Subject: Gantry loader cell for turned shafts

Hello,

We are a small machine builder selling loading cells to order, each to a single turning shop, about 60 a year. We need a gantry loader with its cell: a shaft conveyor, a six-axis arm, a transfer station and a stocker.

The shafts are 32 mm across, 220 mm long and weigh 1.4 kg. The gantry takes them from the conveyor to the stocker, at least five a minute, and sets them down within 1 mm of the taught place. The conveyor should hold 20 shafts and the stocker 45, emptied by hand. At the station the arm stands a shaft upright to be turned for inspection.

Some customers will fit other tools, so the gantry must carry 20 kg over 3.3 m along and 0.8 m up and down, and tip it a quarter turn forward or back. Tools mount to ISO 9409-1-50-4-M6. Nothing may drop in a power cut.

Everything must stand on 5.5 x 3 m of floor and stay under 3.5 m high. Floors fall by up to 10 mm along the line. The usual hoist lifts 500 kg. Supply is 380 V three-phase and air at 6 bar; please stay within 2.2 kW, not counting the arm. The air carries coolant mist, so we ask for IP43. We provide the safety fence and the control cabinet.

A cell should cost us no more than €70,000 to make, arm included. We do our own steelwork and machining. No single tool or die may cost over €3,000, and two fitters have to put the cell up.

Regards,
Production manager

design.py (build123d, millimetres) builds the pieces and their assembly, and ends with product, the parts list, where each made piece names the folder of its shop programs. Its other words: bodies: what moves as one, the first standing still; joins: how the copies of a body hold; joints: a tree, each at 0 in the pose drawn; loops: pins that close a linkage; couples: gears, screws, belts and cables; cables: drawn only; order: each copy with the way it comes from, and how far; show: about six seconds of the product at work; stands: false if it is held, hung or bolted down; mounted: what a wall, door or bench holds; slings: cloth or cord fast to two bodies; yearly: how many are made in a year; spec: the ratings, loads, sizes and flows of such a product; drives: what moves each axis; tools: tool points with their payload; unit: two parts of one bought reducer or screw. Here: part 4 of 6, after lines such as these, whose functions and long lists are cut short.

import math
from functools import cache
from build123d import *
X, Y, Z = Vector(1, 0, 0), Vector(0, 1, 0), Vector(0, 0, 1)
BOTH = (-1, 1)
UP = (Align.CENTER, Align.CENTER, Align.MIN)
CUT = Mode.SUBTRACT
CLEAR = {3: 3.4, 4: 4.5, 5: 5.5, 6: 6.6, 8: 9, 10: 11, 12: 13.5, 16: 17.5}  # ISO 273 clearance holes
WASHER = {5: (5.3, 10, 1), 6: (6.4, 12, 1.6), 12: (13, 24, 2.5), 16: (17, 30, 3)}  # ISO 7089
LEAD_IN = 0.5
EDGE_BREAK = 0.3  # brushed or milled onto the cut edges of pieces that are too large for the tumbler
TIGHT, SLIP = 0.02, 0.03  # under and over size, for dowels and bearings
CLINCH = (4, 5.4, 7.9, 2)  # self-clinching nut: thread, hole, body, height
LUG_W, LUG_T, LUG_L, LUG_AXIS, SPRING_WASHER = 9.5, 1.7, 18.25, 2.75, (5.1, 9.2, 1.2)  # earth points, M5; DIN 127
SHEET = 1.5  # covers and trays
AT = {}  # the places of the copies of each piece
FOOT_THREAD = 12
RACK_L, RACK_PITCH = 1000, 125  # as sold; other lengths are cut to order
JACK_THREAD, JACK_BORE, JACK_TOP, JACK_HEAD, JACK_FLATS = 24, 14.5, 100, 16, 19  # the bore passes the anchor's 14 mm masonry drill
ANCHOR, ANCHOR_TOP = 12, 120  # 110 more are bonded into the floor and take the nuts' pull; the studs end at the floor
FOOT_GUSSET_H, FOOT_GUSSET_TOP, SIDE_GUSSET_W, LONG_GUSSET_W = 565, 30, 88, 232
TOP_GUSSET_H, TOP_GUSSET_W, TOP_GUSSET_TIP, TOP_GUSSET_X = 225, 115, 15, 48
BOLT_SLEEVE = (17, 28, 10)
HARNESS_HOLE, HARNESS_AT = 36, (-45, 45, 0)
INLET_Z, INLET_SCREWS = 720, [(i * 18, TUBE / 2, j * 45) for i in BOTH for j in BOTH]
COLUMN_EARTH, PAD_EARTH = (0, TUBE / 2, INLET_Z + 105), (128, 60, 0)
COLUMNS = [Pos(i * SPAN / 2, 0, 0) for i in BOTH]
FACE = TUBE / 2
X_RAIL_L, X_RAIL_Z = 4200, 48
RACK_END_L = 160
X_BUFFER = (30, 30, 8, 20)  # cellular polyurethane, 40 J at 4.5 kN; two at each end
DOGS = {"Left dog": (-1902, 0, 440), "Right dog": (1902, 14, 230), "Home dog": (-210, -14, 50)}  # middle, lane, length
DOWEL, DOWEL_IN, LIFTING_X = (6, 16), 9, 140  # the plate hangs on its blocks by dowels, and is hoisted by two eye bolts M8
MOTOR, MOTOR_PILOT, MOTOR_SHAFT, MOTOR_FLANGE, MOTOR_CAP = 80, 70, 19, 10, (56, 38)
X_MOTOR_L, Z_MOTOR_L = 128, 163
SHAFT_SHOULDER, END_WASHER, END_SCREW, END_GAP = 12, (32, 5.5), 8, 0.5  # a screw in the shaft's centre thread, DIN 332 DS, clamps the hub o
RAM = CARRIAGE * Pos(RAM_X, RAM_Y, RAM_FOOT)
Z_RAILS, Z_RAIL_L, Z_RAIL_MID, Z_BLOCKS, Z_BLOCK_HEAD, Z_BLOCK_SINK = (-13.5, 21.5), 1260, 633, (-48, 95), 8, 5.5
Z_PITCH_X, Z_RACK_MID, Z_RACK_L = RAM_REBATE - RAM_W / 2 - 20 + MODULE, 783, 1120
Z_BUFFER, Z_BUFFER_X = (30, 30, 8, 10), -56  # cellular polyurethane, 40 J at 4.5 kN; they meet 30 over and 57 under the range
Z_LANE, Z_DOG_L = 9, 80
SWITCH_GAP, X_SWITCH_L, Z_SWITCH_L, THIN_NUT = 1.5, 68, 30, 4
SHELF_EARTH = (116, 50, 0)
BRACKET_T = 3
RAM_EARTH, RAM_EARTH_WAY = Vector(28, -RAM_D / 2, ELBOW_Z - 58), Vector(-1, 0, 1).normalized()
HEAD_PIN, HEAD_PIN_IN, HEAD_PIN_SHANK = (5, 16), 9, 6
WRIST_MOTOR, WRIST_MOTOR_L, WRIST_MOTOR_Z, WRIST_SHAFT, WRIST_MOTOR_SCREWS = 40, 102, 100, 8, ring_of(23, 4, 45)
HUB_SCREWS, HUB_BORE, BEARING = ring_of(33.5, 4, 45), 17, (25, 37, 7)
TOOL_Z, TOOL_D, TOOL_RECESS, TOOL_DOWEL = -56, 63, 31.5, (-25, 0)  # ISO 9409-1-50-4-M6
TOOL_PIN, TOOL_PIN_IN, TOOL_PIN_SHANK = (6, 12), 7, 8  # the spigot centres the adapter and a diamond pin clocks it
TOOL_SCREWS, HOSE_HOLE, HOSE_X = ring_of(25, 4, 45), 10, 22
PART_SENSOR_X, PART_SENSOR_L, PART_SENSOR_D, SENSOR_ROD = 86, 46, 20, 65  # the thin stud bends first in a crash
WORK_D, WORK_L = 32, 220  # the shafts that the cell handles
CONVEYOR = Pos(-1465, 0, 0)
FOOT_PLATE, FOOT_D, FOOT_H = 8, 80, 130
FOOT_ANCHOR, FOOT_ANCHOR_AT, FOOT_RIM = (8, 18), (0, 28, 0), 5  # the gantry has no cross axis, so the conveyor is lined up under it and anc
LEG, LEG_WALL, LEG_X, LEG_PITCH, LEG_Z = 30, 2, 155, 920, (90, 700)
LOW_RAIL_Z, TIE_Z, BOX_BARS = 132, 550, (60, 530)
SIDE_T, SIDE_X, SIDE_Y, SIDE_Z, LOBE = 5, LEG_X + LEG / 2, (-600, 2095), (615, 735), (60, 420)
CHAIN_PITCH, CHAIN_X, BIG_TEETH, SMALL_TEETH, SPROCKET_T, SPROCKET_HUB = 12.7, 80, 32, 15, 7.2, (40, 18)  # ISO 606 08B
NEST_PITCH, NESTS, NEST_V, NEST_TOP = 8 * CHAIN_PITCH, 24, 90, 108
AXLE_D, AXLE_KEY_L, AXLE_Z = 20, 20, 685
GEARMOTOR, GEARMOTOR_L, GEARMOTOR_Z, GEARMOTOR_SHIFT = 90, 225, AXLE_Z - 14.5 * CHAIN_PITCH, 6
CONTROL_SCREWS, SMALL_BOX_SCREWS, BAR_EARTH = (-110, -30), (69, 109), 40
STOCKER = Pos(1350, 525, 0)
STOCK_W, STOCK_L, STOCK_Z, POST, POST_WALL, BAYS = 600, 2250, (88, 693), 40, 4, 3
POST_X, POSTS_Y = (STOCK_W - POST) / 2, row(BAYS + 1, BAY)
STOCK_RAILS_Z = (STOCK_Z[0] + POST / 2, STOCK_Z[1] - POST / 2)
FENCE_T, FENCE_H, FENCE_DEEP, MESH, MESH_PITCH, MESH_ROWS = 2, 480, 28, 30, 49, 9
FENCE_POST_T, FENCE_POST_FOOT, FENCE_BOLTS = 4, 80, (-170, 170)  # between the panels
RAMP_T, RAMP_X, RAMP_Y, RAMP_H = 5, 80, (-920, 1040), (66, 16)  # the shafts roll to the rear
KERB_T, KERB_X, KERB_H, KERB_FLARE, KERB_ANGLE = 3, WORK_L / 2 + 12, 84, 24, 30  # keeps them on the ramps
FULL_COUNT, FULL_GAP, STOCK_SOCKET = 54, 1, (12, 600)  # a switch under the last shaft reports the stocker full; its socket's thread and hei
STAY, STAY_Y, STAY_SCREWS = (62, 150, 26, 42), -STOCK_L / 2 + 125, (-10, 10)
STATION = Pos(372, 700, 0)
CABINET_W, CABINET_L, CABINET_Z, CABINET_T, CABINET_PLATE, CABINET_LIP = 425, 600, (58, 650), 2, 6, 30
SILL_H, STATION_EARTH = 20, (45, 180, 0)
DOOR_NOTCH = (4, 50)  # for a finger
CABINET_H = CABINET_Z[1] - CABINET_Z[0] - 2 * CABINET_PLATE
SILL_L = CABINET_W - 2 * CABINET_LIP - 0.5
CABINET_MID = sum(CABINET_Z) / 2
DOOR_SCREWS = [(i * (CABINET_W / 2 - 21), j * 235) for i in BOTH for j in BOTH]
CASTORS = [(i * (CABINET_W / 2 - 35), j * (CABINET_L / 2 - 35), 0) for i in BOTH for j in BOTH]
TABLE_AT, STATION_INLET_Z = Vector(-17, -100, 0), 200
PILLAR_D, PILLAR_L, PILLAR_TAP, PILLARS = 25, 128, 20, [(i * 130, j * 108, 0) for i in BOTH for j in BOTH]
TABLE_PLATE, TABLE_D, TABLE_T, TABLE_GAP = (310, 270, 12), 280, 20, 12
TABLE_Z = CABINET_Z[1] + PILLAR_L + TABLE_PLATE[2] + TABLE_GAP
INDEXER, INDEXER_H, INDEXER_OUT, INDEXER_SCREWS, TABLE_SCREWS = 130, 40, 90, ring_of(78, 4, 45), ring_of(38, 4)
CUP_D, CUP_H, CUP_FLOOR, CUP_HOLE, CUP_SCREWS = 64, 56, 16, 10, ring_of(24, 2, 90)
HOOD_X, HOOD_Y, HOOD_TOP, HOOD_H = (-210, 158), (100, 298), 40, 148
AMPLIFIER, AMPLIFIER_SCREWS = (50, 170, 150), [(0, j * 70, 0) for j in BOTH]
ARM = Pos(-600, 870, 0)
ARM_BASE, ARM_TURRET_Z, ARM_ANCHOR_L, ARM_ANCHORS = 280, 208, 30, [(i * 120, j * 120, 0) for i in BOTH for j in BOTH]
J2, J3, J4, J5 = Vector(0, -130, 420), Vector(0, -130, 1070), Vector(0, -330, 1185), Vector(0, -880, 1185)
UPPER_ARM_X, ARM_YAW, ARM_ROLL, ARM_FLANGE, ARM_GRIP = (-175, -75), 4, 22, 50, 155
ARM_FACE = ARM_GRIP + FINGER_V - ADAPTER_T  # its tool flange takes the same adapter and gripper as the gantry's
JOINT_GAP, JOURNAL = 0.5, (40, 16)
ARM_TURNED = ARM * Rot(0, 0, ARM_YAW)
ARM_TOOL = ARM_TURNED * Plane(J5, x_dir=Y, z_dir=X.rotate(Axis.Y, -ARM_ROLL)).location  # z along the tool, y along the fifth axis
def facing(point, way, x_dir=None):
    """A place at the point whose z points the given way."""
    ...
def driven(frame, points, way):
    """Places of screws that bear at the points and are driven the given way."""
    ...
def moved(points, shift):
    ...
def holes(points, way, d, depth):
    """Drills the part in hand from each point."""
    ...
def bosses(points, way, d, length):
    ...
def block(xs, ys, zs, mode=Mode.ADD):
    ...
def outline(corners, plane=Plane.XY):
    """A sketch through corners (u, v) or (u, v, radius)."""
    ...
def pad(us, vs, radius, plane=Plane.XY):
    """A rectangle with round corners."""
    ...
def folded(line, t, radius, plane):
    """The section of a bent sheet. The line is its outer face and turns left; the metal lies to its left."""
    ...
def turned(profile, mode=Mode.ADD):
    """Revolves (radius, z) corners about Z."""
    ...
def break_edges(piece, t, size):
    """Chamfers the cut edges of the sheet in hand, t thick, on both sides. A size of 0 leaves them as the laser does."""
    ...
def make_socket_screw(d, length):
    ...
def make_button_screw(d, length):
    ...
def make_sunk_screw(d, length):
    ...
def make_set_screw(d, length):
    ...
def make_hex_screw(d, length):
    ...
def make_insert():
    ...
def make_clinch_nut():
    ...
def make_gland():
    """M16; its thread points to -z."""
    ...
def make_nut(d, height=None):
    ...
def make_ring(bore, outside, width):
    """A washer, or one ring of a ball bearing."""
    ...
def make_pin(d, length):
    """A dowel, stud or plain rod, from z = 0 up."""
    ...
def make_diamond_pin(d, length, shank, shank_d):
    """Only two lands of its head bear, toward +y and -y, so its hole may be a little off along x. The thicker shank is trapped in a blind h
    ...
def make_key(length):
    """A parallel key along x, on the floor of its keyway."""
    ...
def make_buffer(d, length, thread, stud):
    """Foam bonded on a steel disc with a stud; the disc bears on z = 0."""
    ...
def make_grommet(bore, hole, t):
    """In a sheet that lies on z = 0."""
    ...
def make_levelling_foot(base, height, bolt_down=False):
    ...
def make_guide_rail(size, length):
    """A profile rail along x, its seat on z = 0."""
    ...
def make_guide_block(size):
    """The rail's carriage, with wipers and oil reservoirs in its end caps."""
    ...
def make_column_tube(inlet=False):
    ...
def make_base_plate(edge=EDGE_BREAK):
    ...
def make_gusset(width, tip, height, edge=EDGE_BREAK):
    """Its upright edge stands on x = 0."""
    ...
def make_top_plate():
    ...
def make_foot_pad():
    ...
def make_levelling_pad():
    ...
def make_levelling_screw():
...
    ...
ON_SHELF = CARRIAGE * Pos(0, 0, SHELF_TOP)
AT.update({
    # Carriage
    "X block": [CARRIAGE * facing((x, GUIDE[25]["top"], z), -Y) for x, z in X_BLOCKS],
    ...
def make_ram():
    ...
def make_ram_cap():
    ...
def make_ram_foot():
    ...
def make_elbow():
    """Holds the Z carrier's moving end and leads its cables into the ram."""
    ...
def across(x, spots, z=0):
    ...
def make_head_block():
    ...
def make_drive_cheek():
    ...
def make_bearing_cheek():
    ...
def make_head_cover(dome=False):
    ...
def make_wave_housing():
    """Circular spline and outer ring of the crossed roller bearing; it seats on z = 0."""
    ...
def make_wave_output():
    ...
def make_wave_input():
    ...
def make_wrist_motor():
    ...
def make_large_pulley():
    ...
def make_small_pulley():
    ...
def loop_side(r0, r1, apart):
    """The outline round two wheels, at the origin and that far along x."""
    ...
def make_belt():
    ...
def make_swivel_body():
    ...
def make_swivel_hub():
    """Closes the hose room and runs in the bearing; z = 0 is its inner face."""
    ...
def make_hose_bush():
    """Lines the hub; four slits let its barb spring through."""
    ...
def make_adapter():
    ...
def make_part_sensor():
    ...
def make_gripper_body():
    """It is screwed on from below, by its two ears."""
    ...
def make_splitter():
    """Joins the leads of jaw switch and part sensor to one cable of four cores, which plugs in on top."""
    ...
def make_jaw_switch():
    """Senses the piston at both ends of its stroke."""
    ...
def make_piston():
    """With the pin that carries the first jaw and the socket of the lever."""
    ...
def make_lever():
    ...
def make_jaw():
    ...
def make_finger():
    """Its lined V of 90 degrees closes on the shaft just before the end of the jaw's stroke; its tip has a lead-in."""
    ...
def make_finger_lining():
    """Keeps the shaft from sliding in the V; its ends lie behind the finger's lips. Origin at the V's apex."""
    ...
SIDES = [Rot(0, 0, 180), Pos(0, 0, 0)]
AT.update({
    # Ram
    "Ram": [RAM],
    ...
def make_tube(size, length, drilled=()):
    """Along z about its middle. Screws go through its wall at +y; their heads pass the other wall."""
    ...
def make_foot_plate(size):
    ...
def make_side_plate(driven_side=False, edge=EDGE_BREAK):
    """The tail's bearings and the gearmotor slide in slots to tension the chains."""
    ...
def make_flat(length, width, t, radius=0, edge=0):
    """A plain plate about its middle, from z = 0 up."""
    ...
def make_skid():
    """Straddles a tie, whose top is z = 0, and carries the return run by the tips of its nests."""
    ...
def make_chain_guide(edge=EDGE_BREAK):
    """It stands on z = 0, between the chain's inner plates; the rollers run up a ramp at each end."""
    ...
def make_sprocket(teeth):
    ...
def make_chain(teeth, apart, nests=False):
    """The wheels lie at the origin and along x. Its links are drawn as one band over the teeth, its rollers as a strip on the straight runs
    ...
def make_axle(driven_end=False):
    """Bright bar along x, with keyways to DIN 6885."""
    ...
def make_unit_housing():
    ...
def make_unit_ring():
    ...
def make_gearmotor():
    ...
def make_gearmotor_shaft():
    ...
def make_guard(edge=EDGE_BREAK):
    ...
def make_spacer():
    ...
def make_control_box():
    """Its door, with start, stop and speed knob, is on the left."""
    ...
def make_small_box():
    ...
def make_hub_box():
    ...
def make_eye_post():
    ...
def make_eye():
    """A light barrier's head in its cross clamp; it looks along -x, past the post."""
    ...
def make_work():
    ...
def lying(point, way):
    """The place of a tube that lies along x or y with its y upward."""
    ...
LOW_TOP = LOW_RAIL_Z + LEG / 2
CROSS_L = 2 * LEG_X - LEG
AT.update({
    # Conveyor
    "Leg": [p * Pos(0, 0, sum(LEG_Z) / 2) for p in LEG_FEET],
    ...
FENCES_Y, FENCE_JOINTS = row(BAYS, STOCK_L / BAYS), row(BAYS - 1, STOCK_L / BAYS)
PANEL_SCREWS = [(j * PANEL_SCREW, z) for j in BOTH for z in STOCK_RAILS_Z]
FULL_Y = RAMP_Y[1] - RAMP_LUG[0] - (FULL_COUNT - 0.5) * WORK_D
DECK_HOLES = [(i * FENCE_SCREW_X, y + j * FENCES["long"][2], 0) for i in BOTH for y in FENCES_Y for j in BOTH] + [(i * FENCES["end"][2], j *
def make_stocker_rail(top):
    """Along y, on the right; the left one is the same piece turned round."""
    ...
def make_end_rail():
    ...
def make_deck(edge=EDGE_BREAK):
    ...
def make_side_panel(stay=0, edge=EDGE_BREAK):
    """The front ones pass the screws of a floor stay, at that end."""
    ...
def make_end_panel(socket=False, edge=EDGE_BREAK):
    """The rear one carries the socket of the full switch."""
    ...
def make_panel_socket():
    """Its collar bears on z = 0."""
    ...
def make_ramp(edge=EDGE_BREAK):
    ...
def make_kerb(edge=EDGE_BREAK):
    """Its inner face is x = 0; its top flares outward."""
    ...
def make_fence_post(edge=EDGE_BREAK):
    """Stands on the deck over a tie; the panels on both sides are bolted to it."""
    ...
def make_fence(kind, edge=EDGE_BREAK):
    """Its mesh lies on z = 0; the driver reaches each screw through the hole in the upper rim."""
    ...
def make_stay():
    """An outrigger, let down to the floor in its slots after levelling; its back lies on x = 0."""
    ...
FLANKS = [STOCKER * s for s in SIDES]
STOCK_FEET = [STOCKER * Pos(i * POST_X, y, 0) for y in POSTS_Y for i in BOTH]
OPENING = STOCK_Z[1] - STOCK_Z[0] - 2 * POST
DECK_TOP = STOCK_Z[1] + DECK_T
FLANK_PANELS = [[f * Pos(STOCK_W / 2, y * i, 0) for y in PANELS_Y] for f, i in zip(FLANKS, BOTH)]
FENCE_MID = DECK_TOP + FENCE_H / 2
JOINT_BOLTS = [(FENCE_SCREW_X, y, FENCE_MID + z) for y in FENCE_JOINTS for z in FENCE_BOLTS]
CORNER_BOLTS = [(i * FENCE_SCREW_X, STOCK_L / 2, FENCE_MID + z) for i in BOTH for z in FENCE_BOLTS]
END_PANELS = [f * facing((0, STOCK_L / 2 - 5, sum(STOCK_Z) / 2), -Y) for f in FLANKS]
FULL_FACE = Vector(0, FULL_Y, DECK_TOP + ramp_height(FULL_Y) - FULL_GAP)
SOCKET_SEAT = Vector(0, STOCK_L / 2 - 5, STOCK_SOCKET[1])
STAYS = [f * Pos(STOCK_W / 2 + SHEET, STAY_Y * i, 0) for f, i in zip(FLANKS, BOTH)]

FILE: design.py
AT.update({
    # Stocker
    "Corner post": [p * Pos(0, 0, sum(STOCK_Z) / 2) for p in STOCK_FEET[:2] + STOCK_FEET[-2:]],
    "Middle post": [p * Pos(0, 0, sum(STOCK_Z) / 2) for p in STOCK_FEET[2:-2]],
    "Bottom rail": [f * Pos(POST_X, 0, STOCK_RAILS_Z[0]) for f in FLANKS],
    "Top rail": [f * Pos(POST_X, 0, STOCK_RAILS_Z[1]) for f in FLANKS],
    "End rail": [f * Pos(0, POSTS_Y[-1], STOCK_RAILS_Z[1]) for f in FLANKS],
    "Tie": [STOCKER * lying((0, y, z), X) for z, ys in zip(STOCK_RAILS_Z, (POSTS_Y, POSTS_Y[1:-1])) for y in ys],
    "Post plate": [p * Pos(0, 0, STOCK_Z[0] - FOOT_PLATE) for p in STOCK_FEET],
    "End panel": END_PANELS[:1],
    "Socket panel": END_PANELS[1:],
    "Deck": [STOCKER * Pos(0, 0, STOCK_Z[1])],
    "Ramp": [STOCKER * Pos(i * RAMP_X, 0, DECK_TOP) for i in BOTH],
    "Kerb": [STOCKER * Pos(0, sum(RAMP_Y) / 2, DECK_TOP) * s * Pos(KERB_X, 0, 0) for s in SIDES],
    "Full switch": [STOCKER * facing(FULL_FACE, -Z)],
    "Full switch nut": [STOCKER * Pos(0, FULL_Y, z) for z in (STOCK_Z[1] - THIN_NUT, DECK_TOP)],
    "Stocker socket": [STOCKER * facing(SOCKET_SEAT, Y)],
    "Stocker socket nut": [STOCKER * facing(SOCKET_SEAT - Y * SHEET, -Y)],
    "Fence post": [f * Pos(0, y, DECK_TOP) for f in FLANKS for y in FENCE_JOINTS],
    "Stocker foot": STOCK_FEET,
    "Stocker foot nut": [p * facing((0, 0, STOCK_Z[0] - FOOT_PLATE), -Z) for p in STOCK_FEET],
    "Side panel": [p for flank in FLANK_PANELS for p in flank[1:]],
    "Left front panel": FLANK_PANELS[0][:1],
    "Right front panel": FLANK_PANELS[1][:1],
    "Panel screw": [s for flank in FLANK_PANELS for p in flank for s in driven(p, across(SHEET, PANEL_SCREWS), -X)],
    "Floor stay": STAYS,
    "Stay screw": [s for p in STAYS for s in driven(p, [(BRACKET_T, y, STOCK_RAILS_Z[0]) for y in STAY_SCREWS], -X)],
    "Long fence": [f * facing((STOCK_W / 2, y, FENCE_MID), -X, -Y) for f in FLANKS for y in FENCES_Y],
    "End fence": [f * facing((0, STOCK_L / 2, FENCE_MID), -Y) for f in FLANKS],
    "Fence screw": driven(STOCKER * Pos(0, 0, DECK_TOP + FENCE_T), DECK_HOLES, -Z),
    "Post bolt": [p for f in FLANKS for p in driven(f * Pos(0, FENCE_POST_T / 2 + FENCE_T, 0), JOINT_BOLTS, -Y)],
    "Post nut": [p for f in FLANKS for p in driven(f * Pos(0, -FENCE_POST_T / 2 - FENCE_T, 0), JOINT_BOLTS, Y)],
    "Corner bolt": [p for f in FLANKS for p in driven(f, CORNER_BOLTS, -Y)],
    "Corner nut": [p for f in FLANKS for p in driven(f * Pos(0, -2 * FENCE_T, 0), CORNER_BOLTS, Y)],
})

# ---------------------------------------------------------------- transfer station

PILLAR_HOLES = moved(PILLARS, TABLE_AT)
STATION_GLAND = TABLE_AT + Y * 75


@cache
def make_cabinet_plate(top, edge=EDGE_BREAK):
    with BuildPart() as plate:
        add(make_flat(CABINET_W, CABINET_L, CABINET_PLATE, 2 * CABINET_T))
        if top:
            holes(PILLAR_HOLES, Z, CLEAR[8], CABINET_PLATE)
            holes([STATION_GLAND], Z, 16, CABINET_PLATE)
        else:
            holes(CASTORS, Z, FOOT_THREAD, CABINET_PLATE)
            holes(AMPLIFIER_SCREWS, Z, CLEAR[5], CABINET_PLATE)
            holes([STATION_EARTH], Z, 5, CABINET_PLATE)
        break_edges(plate, CABINET_PLATE, edge)
    return plate.part


@cache
def make_cabinet_side(edge=EDGE_BREAK):
    x, y = CABINET_W / 2, CABINET_L / 2 - CABINET_T
    with BuildPart() as side:
        extrude(folded([(x - CABINET_LIP, -y), (x, -y), (x, y), (x - CABINET_LIP, y)], CABINET_T, CABINET_T, Plane.XY), CABINET_H / 2, both=True)
        for j in BOTH:
            holes([(u, j * y, v) for u, v in DOOR_SCREWS if u > 0], Y * -j, CLINCH[1], CABINET_T)
        break_edges(side, CABINET_T, edge)
    return side.part


@cache
def make_door(inlet=False, edge=EDGE_BREAK):
    """Its inner face is y = 0."""
    with BuildPart() as door:
        extrude(pad((5 - CABINET_W / 2, CABINET_W / 2 - 5), (1 - CABINET_H / 2, CABINET_H / 2 - 1), 3, Plane.XZ), -CABINET_T)
        holes([(u, 0, v) for u, v in DOOR_SCREWS], Y, CLEAR[4], CABINET_T)
        if inlet:
            down = Z * (STATION_INLET_Z - CABINET_MID)
            holes([down], Y, HARNESS_HOLE, CABINET_T)
            holes(moved(INLET_SCREWS, down - Y * FACE), Y, CLEAR[5], CABINET_T)
        else:
            rim, (deep, high) = CABINET_W / 2 - 5, DOOR_NOTCH
            extrude(pad((rim - deep, rim + deep), (-high / 2, high / 2), 3, Plane.XZ), -CABINET_T, mode=CUT)
        break_edges(door, CABINET_T, edge)
    return door.part


HOOD_LINE = [(HOOD_Y[1], 0), (HOOD_Y[0] + HOOD_TOP, HOOD_H), (HOOD_Y[0], HOOD_H), (HOOD_Y[0], 0)]


@cache
def make_hood(edge=EDGE_BREAK):
    start = (HOOD_LINE[0][0] - 1.5, 1.5)
    with BuildPart() as hood:
        extrude(folded([start, *HOOD_LINE[1:]], CABINET_T, CABINET_T, Plane.YZ.offset(HOOD_X[0] + CABINET_T)), HOOD_X[1] - HOOD_X[0] - 2 * CABINET_T)
        break_edges(hood, CABINET_T, edge)
    return hood.part


@cache
def make_hood_end():
    with BuildPart() as end:
        extrude(outline([HOOD_LINE[0], (*HOOD_LINE[1], 4), (*HOOD_LINE[2], 4), HOOD_LINE[3]], Plane.YZ), CABINET_T)
    return end.part


@cache
def make_castor():
    """A wheel beside a pad that screws down to the floor."""
    high = CABINET_Z[0]
    with BuildPart() as castor:
        extrude(pad((-28, 28), (-28, 28), 8, Plane.XY.offset(high - 6)), 6)
        turned([(0, 0), (20, 0), (20, 8), (13, 12), (13, 22), (24, 26), (24, high - 6), (FOOT_THREAD / 2, high), (FOOT_THREAD / 2, high + 12), (0, high + 12)])
        bosses([(-24, -11, 23)], Y, 42, 22)
    return castor.part


@cache
def make_pillar():
    with BuildPart() as pillar:
        Cylinder(PILLAR_D / 2, PILLAR_L, align=UP)
        chamfer(pillar.edges().filter_by(GeomType.CIRCLE), LEAD_IN)
        holes([(0, 0, 0)], Z, 8, PILLAR_TAP)
        holes([(0, 0, PILLAR_L)], -Z, 8, PILLAR_TAP)
    return pillar.part


@cache
def make_table_plate(edge=EDGE_BREAK):
    t = TABLE_PLATE[2]
    with BuildPart() as plate:
        add(make_flat(*TABLE_PLATE, 10))
        holes([(0, 0, 0)], Z, INDEXER_OUT + 4, t)
        holes(PILLARS, Z, CLEAR[8], t)
        holes([(*p, 0) for p in INDEXER_SCREWS], Z, CLEAR[6], t)
        break_edges(plate, t, edge)
    return plate.part


@cache
def make_indexer():
    """Hangs under the plate from z = 0."""
    half = INDEXER / 2
    with BuildPart() as case:
        extrude(pad((-half, half), (-half, half), 5), -INDEXER_H)
        extrude(pad((-30, 30), (-30, 30), 6), -PILLAR_L + 12)
        holes([(0, 0, 0)], -Z, INDEXER_OUT + 0.4, 20)
        holes([(*p, 0) for p in INDEXER_SCREWS], -Z, 6, 12)
    return case.part


INDEXER_TOP = TABLE_PLATE[2] + TABLE_GAP


@cache
def make_indexer_flange():
    with BuildPart() as flange:
        bosses([(0, 0, -19.8)], Z, INDEXER_OUT, 19.8 + INDEXER_TOP)
        holes([(0, 0, INDEXER_TOP)], -Z, 62, 10)
        holes([(*p, INDEXER_TOP) for p in TABLE_SCREWS], -Z, 6, 12)
    return flange.part


@cache
def make_table():
    with BuildPart() as table:
        Cylinder(TABLE_D / 2, TABLE_T, align=UP)
        holes([(*p, 0) for p in TABLE_SCREWS + CUP_SCREWS], Z, CLEAR[6], TABLE_T)
    return table.part


@cache
def make_cup():
    """Takes the end of a shaft."""
    r, bore = CUP_D / 2, WORK_D / 2 + 0.25
    with BuildPart() as cup:
        turned([(CUP_HOLE / 2, 0), (r, 0), (r, CUP_H - 2), (r - 2, CUP_H), (bore + 3, CUP_H), (bore, CUP_H - 3), (bore, CUP_FLOOR), (CUP_HOLE / 2, CUP_FLOOR)])
        holes([(*p, 0) for p in CUP_SCREWS], Z, 6, 14)
    return cup.part


@cache
def make_amplifier():
    with BuildPart() as case:
        Box(*AMPLIFIER, align=UP)
        holes(AMPLIFIER_SCREWS, Z, 5, 10)
    return case.part


CABINET_FLOOR = STATION * Pos(0, 0, CABINET_Z[0] + CABINET_PLATE)
CABINET_ROOF = STATION * Pos(0, 0, CABINET_Z[1])
DOORS = [STATION * s * Pos(0, CABINET_L / 2 - CABINET_T, CABINET_MID) for s in SIDES]
STATION_INLET = STATION * Pos(0, CABINET_L / 2, STATION_INLET_Z)
INDEXER_AT = CABINET_ROOF * Pos(TABLE_AT + Z * PILLAR_L)
TABLE = STATION * Pos(TABLE_AT + Z * TABLE_Z)

AT.update({
    # Transfer station
    "Cabinet floor": [STATION * Pos(0, 0, CABINET_Z[0])],
    "Cabinet roof": [CABINET_ROOF * Pos(0, 0, -CABINET_PLATE)],
    "Cabinet side": [STATION * s * Pos(0, 0, CABINET_MID) for s in SIDES],
    "Door nut": [p for d in DOORS for p in driven(d, [(u, -CABINET_T, v) for u, v in DOOR_SCREWS], Y)],
    "Sill": [d * facing((0, 0, j * (CABINET_H - SILL_H) / 2), -Y) for j in BOTH for d in DOORS],
    "Hood": [CABINET_ROOF],
    "Hood end": [CABINET_ROOF * Pos(x, 0, 0) for x in (HOOD_X[0], HOOD_X[1] - CABINET_T)],
    "Castor": [STATION * Pos(p) for p in CASTORS],
    "Castor nut": [CABINET_FLOOR * Pos(p) for p in CASTORS],
    "Front door": DOORS[:1],
    "Rear door": DOORS[1:],
    "Door screw": [p for d in DOORS for p in driven(d, [(u, CABINET_T, v) for u, v in DOOR_SCREWS], -Y)],
    "Station inlet": [STATION_INLET],
    "Station inlet screw": driven(STATION_INLET * Pos(0, 5 - FACE, 0), INLET_SCREWS, -Y),
    "Station inlet nut": driven(STATION_INLET * Pos(0, -CABINET_T - FACE, 0), INLET_SCREWS, Y),
    "Roof gland": [CABINET_ROOF * Pos(STATION_GLAND)],
    "Amplifier": [CABINET_FLOOR],
    "Amplifier screw": driven(CABINET_FLOOR * Pos(0, 0, -CABINET_PLATE), AMPLIFIER_SCREWS, Z),
    "Pillar": [CABINET_ROOF * Pos(p) for p in PILLAR_HOLES],
    "Pillar foot screw": driven(CABINET_ROOF * Pos(0, 0, -CABINET_PLATE), PILLAR_HOLES, Z),
    "Table plate": [INDEXER_AT],
    "Pillar screw": driven(INDEXER_AT * Pos(0, 0, TABLE_PLATE[2]), PILLARS, -Z),
    "Indexer": [INDEXER_AT],
    "Indexer flange": [INDEXER_AT],
    "Indexer screw": driven(INDEXER_AT, [(*p, TABLE_PLATE[2]) for p in INDEXER_SCREWS], -Z),
    "Table": [TABLE],
    "Table screw": driven(TABLE, [(*p, TABLE_T) for p in TABLE_SCREWS], -Z),
    "Cup": [TABLE * Pos(0, 0, TABLE_T)],
    "Cup screw": driven(TABLE, [(*p, 0) for p in CUP_SCREWS], Z),
})

# ---------------------------------------------------------------- six-axis arm


def lofted(sections):
    """Joins rounded rectangles (plane, us, vs, radius)."""
    loft([pad(us, vs, radius, plane) for plane, us, vs, radius in sections])


def drum(point, way, d, length, edge):
    with BuildPart(mode=Mode.PRIVATE) as hub:
        bosses([point], way, d, length)
        fillet(hub.edges().filter_by(GeomType.CIRCLE), edge)
    add(hub.part)


def journal(point, way):
    """A joint's output shaft, which reaches into the link next to it."""
    bosses([point], way, *JOURNAL)


def seat(point, way):
    holes([point], way, JOURNAL[0] + 0.1, JOURNAL[1])


@cache
def make_arm_base():
    with BuildPart() as base:
        add(make_flat(ARM_BASE, ARM_BASE, 14, 18))
        lofted([(Plane.XY.offset(z), (-half, half), (-half, half), 36) for z, half in ((14, 112), (190, 102))])
        Cylinder(94, ARM_TURRET_Z, align=UP)
        block((-45, 45), (90, ARM_BASE / 2), (50, 130))  # connector for the controller's cables
        holes(ARM_ANCHORS, Z, CLEAR[12], 14)
        seat((0, 0, ARM_TURRET_Z), -Z)
    return base.part


@cache
def make_arm_turret():
    low = ARM_TURRET_Z + JOINT_GAP
    with BuildPart() as turret:
        drum((0, 0, low), Z, 186, 95, 8)
        lofted([(Plane.XY.offset(z), xs, ys, 30) for z, xs, ys in ((265, (-70, 92), (-120, 70)), (350, (-72, 66), (-190, 60)), (450, (-72, 56), (-190, 20)))])
        drum(J2 + X * (UPPER_ARM_X[1] + JOINT_GAP), X, 184, 110, 10)
        lofted([(Plane.YZ.offset(x), (J2.Y - half, J2.Y + half), (J2.Z - half, J2.Z + half), 24) for x, half in ((30, 64), (155, 58))])  # second motor
        drum(J2 + X * 150, X, 96, 42, 14)
        extrude(pad((20, 125), (-70, 35), 14, Plane.XY.offset(290)), 200)  # first motor
        drum((75, -20, 488), Z, 100, 22, 6)
        drum((50, -140, 330), X, 34, 95, 8)  # plugs
        drum((-60, 20, 290), -X, 60, 55, 10)  # hose outlet
        journal((0, 0, low), -Z)
        seat(J2 + X * (UPPER_ARM_X[1] + JOINT_GAP), X)
    return turret.part


@cache
def make_upper_arm():
    left, right = UPPER_ARM_X
    with BuildPart() as arm:
        drum(J2 + X * left, X, 192, right - left, 22)
        drum(J3 + X * (left + 18), X, 134, right - left - 18, 20)
        lofted([(Plane.XY.offset(z), (left + inset, right - 3), (J2.Y - half, J2.Y + half), 22) for z, inset, half in ((J2.Z, 6, 84), (620, 6, 66), (900, 8, 58), (J3.Z, 24, 54))])
        extrude(pad((left - 6, left + 30), (J2.Y + 12, J2.Y + 62), 12, Plane.XY.offset(540)), 450)  # cable cover
        holes([J2 + X * left], X, 110, 8)
        journal(J2 + X * right, X)
        journal(J3 + X * right, X)
    return arm.part


@cache
def make_arm_elbow():
    left = UPPER_ARM_X[1] + JOINT_GAP
    with BuildPart() as elbow:
        drum(J3 + X * left, X, 130, 120, 8)
        lofted([(Plane.XY.offset(z), xs, ys, 18) for z, xs, ys in ((1010, (-55, 85), (-280, -110)), (1060, (-62, 100), (-300, -90)), (1110, (-62, 104), (-310, -90)))])
        drum((0, J4.Y, J4.Z), Y, 126, 215, 16)
        lofted([(Plane.XY.offset(z), (-half, half), ys, 25) for z, half, ys in ((1100, 56, (-310, -110)), (1220, 60, (-310, -140)), (1298, 36, (-285, -190)))])
        extrude(pad((-62, 25), (972, 1020), 10, Plane.XZ.offset(225)), 12)  # lifting eye
        extrude(pad((-53, 16), (980, 1010), 5, Plane.XZ.offset(225)), 12, mode=CUT)
        extrude(pad((-45, -15), (1035, 1075), 6, Plane.XZ.offset(275)), 40, mode=CUT)  # motor plug
        seat(J3 + X * left, X)
        seat(J4, Y)
    return elbow.part


@cache
def make_arm_box():
    """Valves and terminals for the tool."""
    with BuildPart() as box:
        block((-72, 82), (-350, -100), (1298, 1388))
        fillet(box.edges().filter_by(Axis.Z), 5)
        holes([(-72, y, 1342) for y in (-130, -185)], X, 22, 12)  # sockets
    return box.part


@cache
def make_arm_fitting():
    with BuildPart() as fitting:
        extrude(pad((30, 82), (1245, 1372), 8, Plane.XZ.offset(350)), 10)
        drum((66, -360, 1358), -Y, 48, 30, 8)
        drum((-5, -350, 1340), -Y, 30, 35, 8)
        block((-5, 40), (-358, -350), (1335, 1350))
    return fitting.part


@cache
def make_forearm():
    """About the fifth axis, which is y; its root lies toward +x."""
    root = J4.Y - J5.Y - JOINT_GAP
    with BuildPart() as forearm:
        drum((root, 0, 0), -X, 104, 170, 5)
        journal((root, 0, 0), X)
        lofted([(Plane.YZ.offset(x), (-high, high), (-wide, wide), 24) for x, high, wide in ((root - 160, 52, 50), (190, 52, 48), (60, 46, 37))])
        for j in BOTH:
            extrude(loop_side(30, 38, 80).rotate(Axis.X, 90).moved(Pos(0, j * 37, 0)), 8.5, both=True)
            holes([(0, j * 28, 0)], Y * j, 24.1, 10)
    return forearm.part


@cache
def make_arm_wrist():
    with BuildPart() as wrist:
        drum((0, -28, 0), Y, 70, 56, 5)
        bosses([(0, -37.5, 0)], Y, 24, 75)
        drum((0, 0, 0), Z, 52, ARM_FLANGE, 3)
        seat((0, 0, ARM_FLANGE), -Z)
    return wrist.part


@cache
def make_arm_hand():
    """The tool flange, ISO 9409-1-50-4-M6; air and signal lines come out of its face."""
    on_face = lambda spots: [(v, u, ARM_FACE) for u, v in spots]
    with BuildPart() as hand:
        drum((0, 0, ARM_FLANGE + JOINT_GAP), Z, TOOL_D, ARM_FACE - ARM_FLANGE - JOINT_GAP, 1)
        journal((0, 0, ARM_FLANGE + JOINT_GAP), -Z)
        holes(on_face([(0, 0)]), -Z, TOOL_RECESS, 4)
        holes(on_face(TOOL_SCREWS), -Z, 6, 10)
        holes(on_face([TOOL_DOWEL]), -Z, 6 + SLIP, 6)
    return hand.part


@cache
def make_arm_camera():
    with BuildPart() as camera:
        drum((0, 45.5, 0), Y, 22, 45, 3)
        drum((0, 82, 0), Y, 54, 46, 12)
    return camera.part


@cache
def make_arm_nozzle():
    """Blows chips off the work."""
    with BuildPart() as nozzle:
        drum((0, -45.5, -14), -Y, 24, 16, 2)
        drum((0, -53, -14), Vector(0, -3, -2).normalized(), 14, 34, 3)
    return nozzle.part


AT.update({
    # Six-axis arm
    "Arm base": [ARM],
    "Arm anchor": [ARM * Pos(p) for p in ARM_ANCHORS],
    "Arm anchor nut": [ARM * Pos(p) * Pos(0, 0, 14) for p in ARM_ANCHORS],
    "Arm turret": [ARM_TURNED],
    "Upper arm": [ARM_TURNED],
    "Arm elbow": [ARM_TURNED],
    "Arm box": [ARM_TURNED],
    "Arm fitting": [ARM_TURNED],
    "Forearm": [ARM_TOOL],
    "Arm camera": [ARM_TOOL],
    "Arm nozzle": [ARM_TOOL],
    "Arm wrist": [ARM_TOOL],
    "Arm hand": [ARM_TOOL],
    "Held shaft": [ARM_TOOL * facing((0, 0, ARM_GRIP), Y)],
})

# ---------------------------------------------------------------- earth points, on bare metal

EARTHS = [
    COLUMNS[1] * facing(COLUMN_EARTH, Y, -Z), COLUMNS[1] * Pos(0, 0, JOINT_Z) * facing(PAD_EARTH, Z, -X), ON_SHELF * facing(SHELF_EARTH, Z, Y),
    CABINET_FLOOR * facing(STATION_EARTH, Z, Y), RAM * facing(RAM_EARTH, -Y, RAM_EARTH_WAY), CONVEYOR * facing((BAR_EARTH, BOX_BARS[1], LOW_TOP), Z, -X),
]

AT.update({
    # Column, beam, carriage, station, ram, conveyor
    "Earth lug": EARTHS,
    "Earth washer": [p * Pos(0, 0, LUG_T) for p in EARTHS],
    "Earth screw": [p * Pos(0, 0, LUG_T + SPRING_WASHER[2]) for p in EARTHS[:-1]],
    "Earth bolt": driven(EARTHS[-1], [(0, 0, -LEG_WALL)], Z),
    "Earth nut": [EARTHS[-1] * Pos(0, 0, LUG_T + SPRING_WASHER[2])],
})

if __name__ == "__main__":
    assembly = Compound(children=[
        *[place * make_column_tube() for place in AT["Left column tube"]],  # Left column tube
        *[place * make_column_tube(inlet=True) for place in AT["Right column tube"]],  # Right column tube
        *[place * make_base_plate() for place in AT["Base plate"]],  # Base plate
        *[place * make_gusset(SIDE_GUSSET_W, FOOT_GUSSET_TOP, FOOT_GUSSET_H) for place in AT["Side gusset"]],  # Side gusset
        *[place * make_gusset(LONG_GUSSET_W, FOOT_GUSSET_TOP, FOOT_GUSSET_H) for place in AT["Long gusset"]],  # Long gusset
        *[place * make_gusset(TOP_GUSSET_W, TOP_GUSSET_TIP, TOP_GUSSET_H, edge=0) for place in AT["Top gusset"]],  # Top gusset
        *[place * make_top_plate() for place in AT["Top plate"]],  # Top plate
        *[place * make_levelling_pad() for place in AT["Levelling pad"]],  # Levelling pad
        *[place * make_levelling_screw() for place in AT["Levelling screw"]],  # Levelling screw
        *[place * make_nut(JACK_THREAD) for place in AT["Levelling nut"]],  # Levelling nut

        *[place * make_pin(ANCHOR, ANCHOR_TOP) for place in AT["Floor anchor"]],  # Floor anchor
        *[place * make_ring(*WASHER[ANCHOR]) for place in AT["Anchor washer"]],  # Anchor washer
        *[place * make_nut(ANCHOR) for place in AT["Anchor nut"]],  # Anchor nut
        *[place * make_inlet() for place in AT["Inlet"]],  # Inlet
        *[place * make_socket_screw(5, 12) for place in AT["Inlet screw"]],  # Inlet screw
        *[place * make_beam() for place in AT["Beam"]],  # Beam
        *[place * make_beam_end() for place in AT["Beam end"]],  # Beam end
        *[place * make_foot_pad() for place in AT["Foot pad"]],  # Foot pad
        *[place * make_strip() for place in AT["Rail strip"]],  # Rail strip
        *[place * make_strip(rack=-1) for place in AT["Rack strip"]],  # Rack strip
        *[place * make_strip(rack=1) for place in AT["Right rack strip"]],  # Right rack strip
        *[place * make_top_stop() for place in AT["Top stop"]],  # Top stop
        *[place * make_tray_bracket() for place in AT["Tray bracket"]],  # Tray bracket
        *[place * make_socket_screw(16, 50) for place in AT["Front bolt"]],  # Front bolt
        *[place * make_ring(*BOLT_SLEEVE) for place in AT["Bolt sleeve"]],  # Bolt sleeve
        *[place * make_socket_screw(16, 40) for place in AT["Rear bolt"]],  # Rear bolt
        *[place * make_ring(*WASHER[16]) for place in AT["Rear washer"]],  # Rear washer
        *[place * make_guide_rail(25, X_RAIL_L) for place in AT["X rail"]],  # X rail
        *[place * make_socket_screw(6, 20) for place in AT["X rail screw"]],  # X rail screw
        *[place * make_rack(24, RACK_L) for place in AT["X rack"]],  # X rack
        *[place * make_rack(24, RACK_END_L) for place in AT["X rack end"]],  # X rack end
        *[place * make_socket_screw(6, 25) for place in AT["X rack screw"]],  # X rack screw
        *[place * make_front_stop() for place in AT["Front stop"]],  # Front stop
        *[place * make_socket_screw(8, 90) for place in AT["Front stop screw"]],  # Front stop screw
        *[place * make_buffer(*X_BUFFER) for place in AT["X buffer"]],  # X buffer
        *[place * make_dog(DOGS["Left dog"][2]) for place in AT["Left dog"]],  # Left dog
        *[place * make_dog(DOGS["Right dog"][2]) for place in AT["Right dog"]],  # Right dog
        *[place * make_dog(DOGS["Home dog"][2]) for place in AT["Home dog"]],  # Home dog
        *[place * make_sunk_screw(4, 16) for place in AT["Dog screw"]],  # Dog screw
        *[place * make_end_housing() for place in AT["End housing"]],  # End housing
        *[place * make_button_screw(5, 10) for place in AT["Housing screw"]],  # Housing screw
        *[place * make_button_screw(5, 12) for place in AT["Tower screw"]],  # Tower screw
        *[place * make_tower_base() for place in AT["Tower base"]],  # Tower base
        *[place * make_tower_lens() for place in AT["Green lens"]],  # Green lens
        *[place * make_tower_lens() for place in AT["Yellow lens"]],  # Yellow lens
        *[place * make_tower_lens() for place in AT["Red lens"]],  # Red lens
        *[place * make_tray(0) for place in AT["Left tray"]],  # Left tray
        *[place * make_tray(1) for place in AT["Middle tray"]],  # Middle tray
        *[place * make_tray(2) for place in AT["Right tray"]],  # Right tray
        *[place * make_button_screw(5, 12) for place in AT["Tray screw"]],  # Tray screw
        *[place * make_beam_box() for place in AT["Beam box"]],  # Beam box
        *[place * make_socket_screw(5, 12) for place in AT["Beam box screw"]],  # Beam box screw
        *[place * make_guide_block(25) for place in AT["X block"]],  # X block
        *[place * make_socket_screw(6, 22) for place in AT["X block screw"]],  # X block screw
        *[place * make_carriage_plate() for place in AT["Carriage plate"]],  # Carriage plate
        *[place * make_pin(*DOWEL) for place in AT["Block dowel"]],  # Block dowel
        *[place * make_shelf() for place in AT["Shelf"]],  # Shelf
        *[place * make_rib() for place in AT["Rib"]],  # Rib
        *[place * make_socket_screw(6, 25) for place in AT["Shelf screw"]],  # Shelf screw
        *[place * make_socket_screw(6, 25) for place in AT["Rib front screw"]],  # Rib front screw
        *[place * make_socket_screw(6, 25) for place in AT["Rib foot screw"]],  # Rib foot screw
        *[place * make_striker() for place in AT["Striker"]],  # Striker
        *[place * make_sunk_screw(5, 16) for place in AT["Striker screw"]],  # Striker screw
        *[place * make_drive_plate() for place in AT["Drive plate"]],  # Drive plate
        *[place * make_socket_screw(6, 25) for place in AT["Drive screw"]],  # Drive screw
        *[place * make_ring(*WASHER[6]) for place in AT["Drive washer"]],  # Drive washer
        *[place * make_reducer() for place in AT["Reducer"]],  # Reducer
        *[place * make_reducer_output() for place in AT["Reducer output"]],  # Reducer output
        *[place * make_reducer_input() for place in AT["Reducer input"]],  # Reducer input
        *[place * make_socket_screw(4, 12) for place in AT["Clamp screw"]],  # Clamp screw
        *[place * make_socket_screw(6, 16) for place in AT["Reducer screw"]],  # Reducer screw
        *[place * make_servo(X_MOTOR_L) for place in AT["X motor"]],  # X motor
        *[place * make_rotor(MOTOR_SHAFT, 35, 44, X_MOTOR_L) for place in AT["X rotor"]],  # X rotor
        *[place * make_servo(Z_MOTOR_L) for place in AT["Z motor"]],  # Z motor
        *[place * make_rotor(MOTOR_SHAFT, 35, 44, Z_MOTOR_L) for place in AT["Z rotor"]],  # Z rotor
        *[place * make_socket_screw(6, 20) for place in AT["Motor screw"]],  # Motor screw
        *[place * make_pinion(X_PINION_DROP) for place in AT["X pinion"]],  # X pinion
        *[place * make_pinion(Z_PINION_DROP) for place in AT["Z pinion"]],  # Z pinion
        *[place * make_end_washer() for place in AT["End washer"]],  # End washer
        *[place * make_sunk_screw(END_SCREW, 20) for place in AT["Pinion screw"]],  # Pinion screw
        *[place * make_hex_screw(6, 60) for place in AT["X jack screw"]],  # X jack screw
        *[place * make_hex_screw(6, 45) for place in AT["Z jack screw"]],  # Z jack screw
        *[place * make_nut(6) for place in AT["Jack nut"]],  # Jack nut
        *[place * make_jack_block() for place in AT["Jack block"]],  # Jack block
        *[place * make_socket_screw(5, 25) for place in AT["Jack block screw"]],  # Jack block screw
        *[place * make_felt_axle(X_FELT_REACH) for place in AT["Felt axle"]],  # Felt axle
        *[place * make_felt_pinion() for place in AT["Felt pinion"]],  # Felt pinion
        *[place * make_felt_axle(Z_FELT_REACH) for place in AT["Z felt axle"]],  # Z felt axle
        *[place * make_felt_pinion() for place in AT["Z felt pinion"]],  # Z felt pinion
        *[place * make_oiler_bracket() for place in AT["Oiler bracket"]],  # Oiler bracket
        *[place * make_button_screw(5, 12) for place in AT["Oiler bracket screw"]],  # Oiler bracket screw
        *[place * make_grommet(5, 10, BRACKET_T) for place in AT["Oil grommet"]],  # Oil grommet
        *[place * make_oiler() for place in AT["Oiler"]],  # Oiler
        *[place * make_clinch_nut() for place in AT["Oiler nut"]],  # Oiler nut
        *[place * make_socket_screw(4, 8) for place in AT["Oiler screw"]],  # Oiler screw
        *[place * make_z_stop() for place in AT["Z stop"]],  # Z stop
        *[place * make_socket_screw(8, 70) for place in AT["Z stop screw"]],  # Z stop screw
        *[place * make_guide_block(15) for place in AT["Z block"]],  # Z block
        *[place * make_socket_screw(4, 14) for place in AT["Z block screw"]],  # Z block screw
        *[place * make_switch(X_SWITCH_L) for place in AT["X switch"]],  # X switch
        *[place * make_switch(Z_SWITCH_L) for place in AT["Z switch"]],  # Z switch
        *[place * make_nut(8, THIN_NUT) for place in AT["X switch nut"]],  # X switch nut
        *[place * make_nut(8, THIN_NUT) for place in AT["Z switch nut"]],  # Z switch nut
        *[place * make_clip() for place in AT["Clip"]],  # Clip
        *[place * make_button_screw(4, 10) for place in AT["Clip screw"]],  # Clip screw
        *[place * make_switch_bracket() for place in AT["Switch bracket"]],  # Switch bracket
        *[place * make_button_screw(5, 12) for place in AT["Switch bracket screw"]],  # Switch bracket screw
        *[place * make_carriage_box() for place in AT["Carriage box"]],  # Carriage box
        *[place * make_socket_screw(5, 12) for place in AT["Carriage box screw"]],  # Carriage box screw
        *[place * make_valve() for place in AT["Valve"]],  # Valve
        *[place * make_socket_screw(4, 50) for place in AT["Valve screw"]],  # Valve screw
        *[place * make_cover() for place in AT["Cover"]],  # Cover
        *[place * make_cover_lid() for place in AT["Cover lid"]],  # Cover lid
        *[place * make_button_screw(5, 10) for place in AT["Cover screw"]],  # Cover screw
        *[place * make_channel() for place in AT["Channel"]],  # Channel
        *[place * make_button_screw(5, 12) for place in AT["Channel screw"]],  # Channel screw
        *[place * make_swan_neck() for place in AT["Swan neck"]],  # Swan neck
        *[place * make_insert() for place in AT["Neck insert"]],  # Neck insert
        *[place * make_button_screw(5, 20) for place in AT["Neck screw"]],  # Neck screw
        *[place * make_nut(5) for place in AT["Neck nut"]],  # Neck nut
        *[place * make_x_carrier() for place in AT["X carrier"]],  # X carrier
        *[place * make_button_screw(5, 20) for place in AT["X tab screw"]],  # X tab screw
        *[place * make_button_screw(4, 8) for place in AT["X grip screw"]],  # X grip screw
        *[place * make_z_bracket() for place in AT["Z bracket"]],  # Z bracket
        *[place * make_chain_support() for place in AT["Chain support"]],  # Chain support
        *[place * make_button_screw(5, 12) for place in AT["Z bracket screw"]],  # Z bracket screw
        *[place * make_z_carrier() for place in AT["Z carrier"]],  # Z carrier
        *[place * make_clinch_nut() for place in AT["Z tab nut"]],  # Z tab nut
        *[place * make_button_screw(4, 10) for place in AT["Z tab screw"]],  # Z tab screw
        *[place * make_ram() for place in AT["Ram"]],  # Ram
        *[place * make_guide_rail(15, Z_RAIL_L) for place in AT["Z rail"]],  # Z rail
        *[place * make_socket_screw(4, 16) for place in AT["Z rail screw"]],  # Z rail screw
        *[place * make_rack(20, Z_RACK_L) for place in AT["Z rack"]],  # Z rack
        *[place * make_socket_screw(5, 25) for place in AT["Z rack screw"]],  # Z rack screw
        *[place * make_ram_cap() for place in AT["Ram cap"]],  # Ram cap
        *[place * make_button_screw(5, 25) for place in AT["Ram cap screw"]],  # Ram cap screw
        *[place * make_button_screw(8, 30) for place in AT["Ram cap bolt"]],  # Ram cap bolt
        *[place * make_ram_foot() for place in AT["Ram foot"]],  # Ram foot
        *[place * make_sunk_screw(5, 20) for place in AT["Ram foot screw"]],  # Ram foot screw
        *[place * make_sunk_screw(8, 30) for place in AT["Ram foot bolt"]],  # Ram foot bolt
        *[place * make_buffer(*Z_BUFFER) for place in AT["Z buffer"]],  # Z buffer
        *[place * make_dog(Z_DOG_L) for place in AT["Z dog"]],  # Z dog
        *[place * make_sunk_screw(4, 16) for place in AT["Z dog screw"]],  # Z dog screw
        *[place * make_elbow() for place in AT["Elbow"]],  # Elbow
        *[place * make_insert() for place in AT["Elbow insert"]],  # Elbow insert
        *[place * make_button_screw(4, 40) for place in AT["Elbow screw"]],  # Elbow screw
        *[place * make_button_screw(4, 35) for place in AT["Z grip screw"]],  # Z grip screw
        *[place * make_head_block() for place in AT["Head block"]],  # Head block
        *[place * make_socket_screw(6, 20) for place in AT["Head screw"]],  # Head screw
        *[place * make_pin(*HEAD_PIN) for place in AT["Head dowel"]],  # Head dowel
        *[place * make_diamond_pin(*HEAD_PIN, HEAD_PIN_IN, HEAD_PIN_SHANK) for place in AT["Head diamond pin"]],  # Head diamond pin
        *[place * make_drive_cheek() for place in AT["Drive cheek"]],  # Drive cheek
        *[place * make_bearing_cheek() for place in AT["Bearing cheek"]],  # Bearing cheek
        *[place * make_socket_screw(5, 16) for place in AT["Cheek screw"]],  # Cheek screw
        *[place * make_pin(5, 16) for place in AT["Cheek dowel"]],  # Cheek dowel
        *[place * make_head_cover() for place in AT["Head cover"]],  # Head cover
        *[place * make_head_cover(dome=True) for place in AT["Motor cover"]],  # Motor cover
        *[place * make_socket_screw(3, 16) for place in AT["Head cover screw"]],  # Head cover screw
        *[place * make_wave_housing() for place in AT["Wave housing"]],  # Wave housing
        *[place * make_wave_output() for place in AT["Wave output"]],  # Wave output
        *[place * make_wave_input() for place in AT["Wave input"]],  # Wave input
        *[place * make_socket_screw(3, 12) for place in AT["Wave screw"]],  # Wave screw
        *[place * make_wrist_motor() for place in AT["Wrist motor"]],  # Wrist motor
        *[place * make_rotor(WRIST_SHAFT, 25, 18, WRIST_MOTOR_L) for place in AT["Wrist rotor"]],  # Wrist rotor
        *[place * make_socket_screw(4, 12) for place in AT["Wrist motor screw"]],  # Wrist motor screw
        *[place * make_small_pulley() for place in AT["Small pulley"]],  # Small pulley
        *[place * make_set_screw(4, 5) for place in AT["Small pulley screw"]],  # Small pulley screw
        *[place * make_large_pulley() for place in AT["Large pulley"]],  # Large pulley
        *[place * make_socket_screw(3, 12) for place in AT["Large pulley screw"]],  # Large pulley screw
        *[place * make_belt() for place in AT["Belt"]],  # Belt
        *[place * make_swivel_body() for place in AT["Swivel body"]],  # Swivel body
        *[place * make_socket_screw(3, 10) for place in AT["Output screw"]],  # Output screw
        *[place * make_swivel_hub() for place in AT["Swivel hub"]],  # Swivel hub
        *[place * make_hose_bush() for place in AT["Hose bush"]],  # Hose bush
        *[place * make_sunk_screw(3, 10) for place in AT["Hub screw"]],  # Hub screw
        *[place * make_ring(BEARING[0], 28.8, BEARING[2]) for place in AT["Bearing inner ring"]],  # Bearing inner ring
        *[place * make_ring(29.2, *BEARING[1:]) for place in AT["Bearing outer ring"]],  # Bearing outer ring
        *[place * make_adapter() for place in AT["Adapter"]],  # Adapter
        *[place * make_socket_screw(6, 12) for place in AT["Adapter screw"]],  # Adapter screw
        *[place * make_diamond_pin(*TOOL_PIN, TOOL_PIN_IN, TOOL_PIN_SHANK) for place in AT["Tool dowel"]],  # Tool dowel
        *[place * make_gripper_body() for place in AT["Gripper body"]],  # Gripper body
        *[place * make_socket_screw(5, 16) for place in AT["Gripper screw"]],  # Gripper screw
        *[place * make_piston() for place in AT["Piston"]],  # Piston
        *[place * make_jaw_switch() for place in AT["Jaw switch"]],  # Jaw switch
        *[place * make_lever() for place in AT["Lever"]],  # Lever
        *[place * make_jaw() for place in AT["Jaw"]],  # Jaw
        *[place * make_finger() for place in AT["Finger"]],  # Finger
        *[place * make_finger_lining() for place in AT["Finger lining"]],  # Finger lining
        *[place * make_socket_screw(4, 12) for place in AT["Finger screw"]],  # Finger screw
        *[place * make_splitter() for place in AT["Splitter"]],  # Splitter
        *[place * make_socket_screw(3, 16) for place in AT["Splitter screw"]],  # Splitter screw
        *[place * make_pin(5, SENSOR_ROD) for place in AT["Sensor rod"]],  # Sensor rod
        *[place * make_nut(5) for place in AT["Sensor rod nut"]],  # Sensor rod nut
        *[place * make_part_sensor() for place in AT["Part sensor"]],  # Part sensor
        *[place * make_tube(LEG, LEG_Z[1] - LEG_Z[0]) for place in AT["Leg"]],  # Leg
        *[place * make_foot_plate(LEG) for place in AT["Leg plate"]],  # Leg plate
        *[place * make_tube(LEG, LEG_PITCH - LEG) for place in AT["Low rail"]],  # Low rail
        *[place * make_tube(LEG, CROSS_L) for place in AT["Cross bar"]],  # Cross bar
        *[place * make_tube(LEG, CROSS_L, (*CONTROL_SCREWS, BAR_EARTH, *SMALL_BOX_SCREWS)) for place in AT["Box bar"]],  # Box bar
        *[place * make_side_plate(driven_side=True) for place in AT["Left side plate"]],  # Left side plate
        *[place * make_side_plate() for place in AT["Right side plate"]],  # Right side plate
        *[place * make_flat(2 * SIDE_X, SIDE_Z[1] - SIDE_Z[0], SIDE_T, edge=EDGE_BREAK) for place in AT["End plate"]],  # End plate
        *[place * make_chain_guide() for place in AT["Chain guide"]],  # Chain guide
        *[place * make_skid() for place in AT["Chain skid"]],  # Chain skid
        *[place * make_levelling_foot(FOOT_D, FOOT_H, bolt_down=True) for place in AT["Conveyor foot"]],  # Conveyor foot
        *[place * make_nut(FOOT_THREAD) for place in AT["Conveyor foot nut"]],  # Conveyor foot nut
        *[place * make_pin(*FOOT_ANCHOR) for place in AT["Foot anchor"]],  # Foot anchor
        *[place * make_nut(FOOT_ANCHOR[0]) for place in AT["Foot anchor nut"]],  # Foot anchor nut
        *[place * make_axle(driven_end=True) for place in AT["Head axle"]],  # Head axle
        *[place * make_axle() for place in AT["Tail axle"]],  # Tail axle
        *[place * make_unit_housing() for place in AT["Unit housing"]],  # Unit housing
        *[place * make_unit_ring() for place in AT["Unit ring"]],  # Unit ring
        *[place * make_set_screw(5, 5) for place in AT["Unit set screw"]],  # Unit set screw
        *[place * make_socket_screw(10, 30) for place in AT["Unit bolt"]],  # Unit bolt
        *[place * make_nut(10) for place in AT["Unit nut"]],  # Unit nut
        *[place * make_sprocket(BIG_TEETH) for place in AT["Large sprocket"]],  # Large sprocket
        *[place * make_sprocket(SMALL_TEETH) for place in AT["Small sprocket"]],  # Small sprocket
        *[place * make_key(AXLE_KEY_L) for place in AT["Axle key"]],  # Axle key
        *[place * make_set_screw(6, 8) for place in AT["Sprocket screw"]],  # Sprocket screw
        *[place * make_chain(BIG_TEETH, NESTS * NEST_PITCH, nests=True) for place in AT["Conveyor chain"]],  # Conveyor chain
        *[place * make_chain(SMALL_TEETH, AXLE_Z - GEARMOTOR_Z) for place in AT["Drive chain"]],  # Drive chain
        *[place * make_gearmotor() for place in AT["Gearmotor"]],  # Gearmotor
        *[place * make_gearmotor_shaft() for place in AT["Gearmotor shaft"]],  # Gearmotor shaft
        *[place * make_socket_screw(6, 16) for place in AT["Gearmotor screw"]],  # Gearmotor screw
        *[place * make_spacer() for place in AT["Guard spacer"]],  # Guard spacer
        *[place * make_guard() for place in AT["Chain guard"]],  # Chain guard
        *[place * make_button_screw(5, 10) for place in AT["Guard screw"]],  # Guard screw
        *[place * make_control_box() for place in AT["Control box"]],  # Control box
        *[place * make_gland() for place in AT["Motor gland"]],  # Motor gland
        *[place * make_small_box() for place in AT["Terminal box"]],  # Terminal box
        *[place * make_socket_screw(6, 12) for place in AT["Box screw"]],  # Box screw
        *[place * make_hub_box() for place in AT["Button box"]],  # Button box
        *[place * make_socket_screw(5, 16) for place in AT["Button box screw"]],  # Button box screw
        *[place * make_eye_post() for place in AT["Eye post"]],  # Eye post
        *[place * make_eye() for place in AT["Eye"]],  # Eye
        *[place * make_work() for place in AT["Shaft blank"]],  # Shaft blank
        *[place * make_tube(POST, STOCK_Z[1] - STOCK_Z[0]) for place in AT["Corner post"]],  # Corner post
        *[place * make_tube(POST, OPENING) for place in AT["Middle post"]],  # Middle post
        *[place * make_stocker_rail(top=False) for place in AT["Bottom rail"]],  # Bottom rail
        *[place * make_stocker_rail(top=True) for place in AT["Top rail"]],  # Top rail
        *[place * make_end_rail() for place in AT["End rail"]],  # End rail
        *[place * make_tube(POST, STOCK_W - 2 * POST) for place in AT["Tie"]],  # Tie
        *[place * make_foot_plate(POST) for place in AT["Post plate"]],  # Post plate
        *[place * make_end_panel() for place in AT["End panel"]],  # End panel
        *[place * make_end_panel(socket=True) for place in AT["Socket panel"]],  # Socket panel
        *[place * make_deck() for place in AT["Deck"]],  # Deck
        *[place * make_ramp() for place in AT["Ramp"]],  # Ramp
        *[place * make_kerb() for place in AT["Kerb"]],  # Kerb
        *[place * make_fence_post() for place in AT["Fence post"]],  # Fence post
        *[place * make_switch(X_SWITCH_L) for place in AT["Full switch"]],  # Full switch
        *[place * make_nut(8, THIN_NUT) for place in AT["Full switch nut"]],  # Full switch nut
        *[place * make_panel_socket() for place in AT["Stocker socket"]],  # Stocker socket
        *[place * make_nut(STOCK_SOCKET[0], 6) for place in AT["Stocker socket nut"]],  # Stocker socket nut
        *[place * make_levelling_foot(60, FOOT_H - 15) for place in AT["Stocker foot"]],  # Stocker foot
        *[place * make_nut(FOOT_THREAD) for place in AT["Stocker foot nut"]],  # Stocker foot nut
        *[place * make_side_panel() for place in AT["Side panel"]],  # Side panel
        *[place * make_side_panel(-1) for place in AT["Left front panel"]],  # Left front panel
        *[place * make_side_panel(1) for place in AT["Right front panel"]],  # Right front panel
        *[place * make_button_screw(4, 8) for place in AT["Panel screw"]],  # Panel screw
        *[place * make_stay() for place in AT["Floor stay"]],  # Floor stay
        *[place * make_button_screw(4, 10) for place in AT["Stay screw"]],  # Stay screw
        *[place * make_fence("long") for place in AT["Long fence"]],  # Long fence
        *[place * make_fence("end") for place in AT["End fence"]],  # End fence
        *[place * make_button_screw(4, 10) for place in AT["Fence screw"]],  # Fence screw
        *[place * make_button_screw(5, 16) for place in AT["Post bolt"]],  # Post bolt
        *[place * make_nut(5) for place in AT["Post nut"]],  # Post nut
        *[place * make_button_screw(5, 10) for place in AT["Corner bolt"]],  # Corner bolt
        *[place * make_nut(5) for place in AT["Corner nut"]],  # Corner nut
        *[place * make_cabinet_plate(top=False) for place in AT["Cabinet floor"]],  # Cabinet floor
        *[place * make_cabinet_plate(top=True) for place in AT["Cabinet roof"]],  # Cabinet roof
        *[place * make_cabinet_side() for place in AT["Cabinet side"]],  # Cabinet side
        *[place * make_clinch_nut() for place in AT["Door nut"]],  # Door nut
        *[place * make_flat(SILL_L, SILL_H, CABINET_T, edge=EDGE_BREAK) for place in AT["Sill"]],  # Sill
        *[place * make_hood() for place in AT["Hood"]],  # Hood
        *[place * make_hood_end() for place in AT["Hood end"]],  # Hood end
        *[place * make_castor() for place in AT["Castor"]],  # Castor
        *[place * make_nut(FOOT_THREAD, 6) for place in AT["Castor nut"]],  # Castor nut
        *[place * make_door() for place in AT["Front door"]],  # Front door
        *[place * make_door(inlet=True) for place in AT["Rear door"]],  # Rear door
        *[place * make_button_screw(4, 8) for place in AT["Door screw"]],  # Door screw
        *[place * make_inlet() for place in AT["Station inlet"]],  # Station inlet
        *[place * make_socket_screw(5, 16) for place in AT["Station inlet screw"]],  # Station inlet screw
        *[place * make_nut(5) for place in AT["Station inlet nut"]],  # Station inlet nut
        *[place * make_gland() for place in AT["Roof gland"]],  # Roof gland
        *[place * make_amplifier() for place in AT["Amplifier"]],  # Amplifier
        *[place * make_socket_screw(5, 12) for place in AT["Amplifier screw"]],  # Amplifier screw
        *[place * make_pillar() for place in AT["Pillar"]],  # Pillar
        *[place * make_socket_screw(8, 20) for place in AT["Pillar foot screw"]],  # Pillar foot screw
        *[place * make_table_plate() for place in AT["Table plate"]],  # Table plate
        *[place * make_socket_screw(8, 25) for place in AT["Pillar screw"]],  # Pillar screw
        *[place * make_indexer() for place in AT["Indexer"]],  # Indexer
        *[place * make_indexer_flange() for place in AT["Indexer flange"]],  # Indexer flange
        *[place * make_socket_screw(6, 20) for place in AT["Indexer screw"]],  # Indexer screw
        *[place * make_table() for place in AT["Table"]],  # Table
        *[place * make_button_screw(6, 30) for place in AT["Table screw"]],  # Table screw
        *[place * make_cup() for place in AT["Cup"]],  # Cup
        *[place * make_socket_screw(6, 30) for place in AT["Cup screw"]],  # Cup screw
        *[place * make_arm_base() for place in AT["Arm base"]],  # Arm base
        *[place * make_pin(ANCHOR, ARM_ANCHOR_L) for place in AT["Arm anchor"]],  # Arm anchor
        *[place * make_nut(ANCHOR) for place in AT["Arm anchor nut"]],  # Arm anchor nut
        *[place * make_arm_turret() for place in AT["Arm turret"]],  # Arm turret
        *[place * make_upper_arm() for place in AT["Upper arm"]],  # Upper arm
        *[place * make_arm_elbow() for place in AT["Arm elbow"]],  # Arm elbow
        *[place * make_arm_box() for place in AT["Arm box"]],  # Arm box
        *[place * make_arm_fitting() for place in AT["Arm fitting"]],  # Arm fitting
        *[place * make_forearm() for place in AT["Forearm"]],  # Forearm
        *[place * make_arm_camera() for place in AT["Arm camera"]],  # Arm camera
        *[place * make_arm_nozzle() for place in AT["Arm nozzle"]],  # Arm nozzle
        *[place * make_arm_wrist() for place in AT["Arm wrist"]],  # Arm wrist
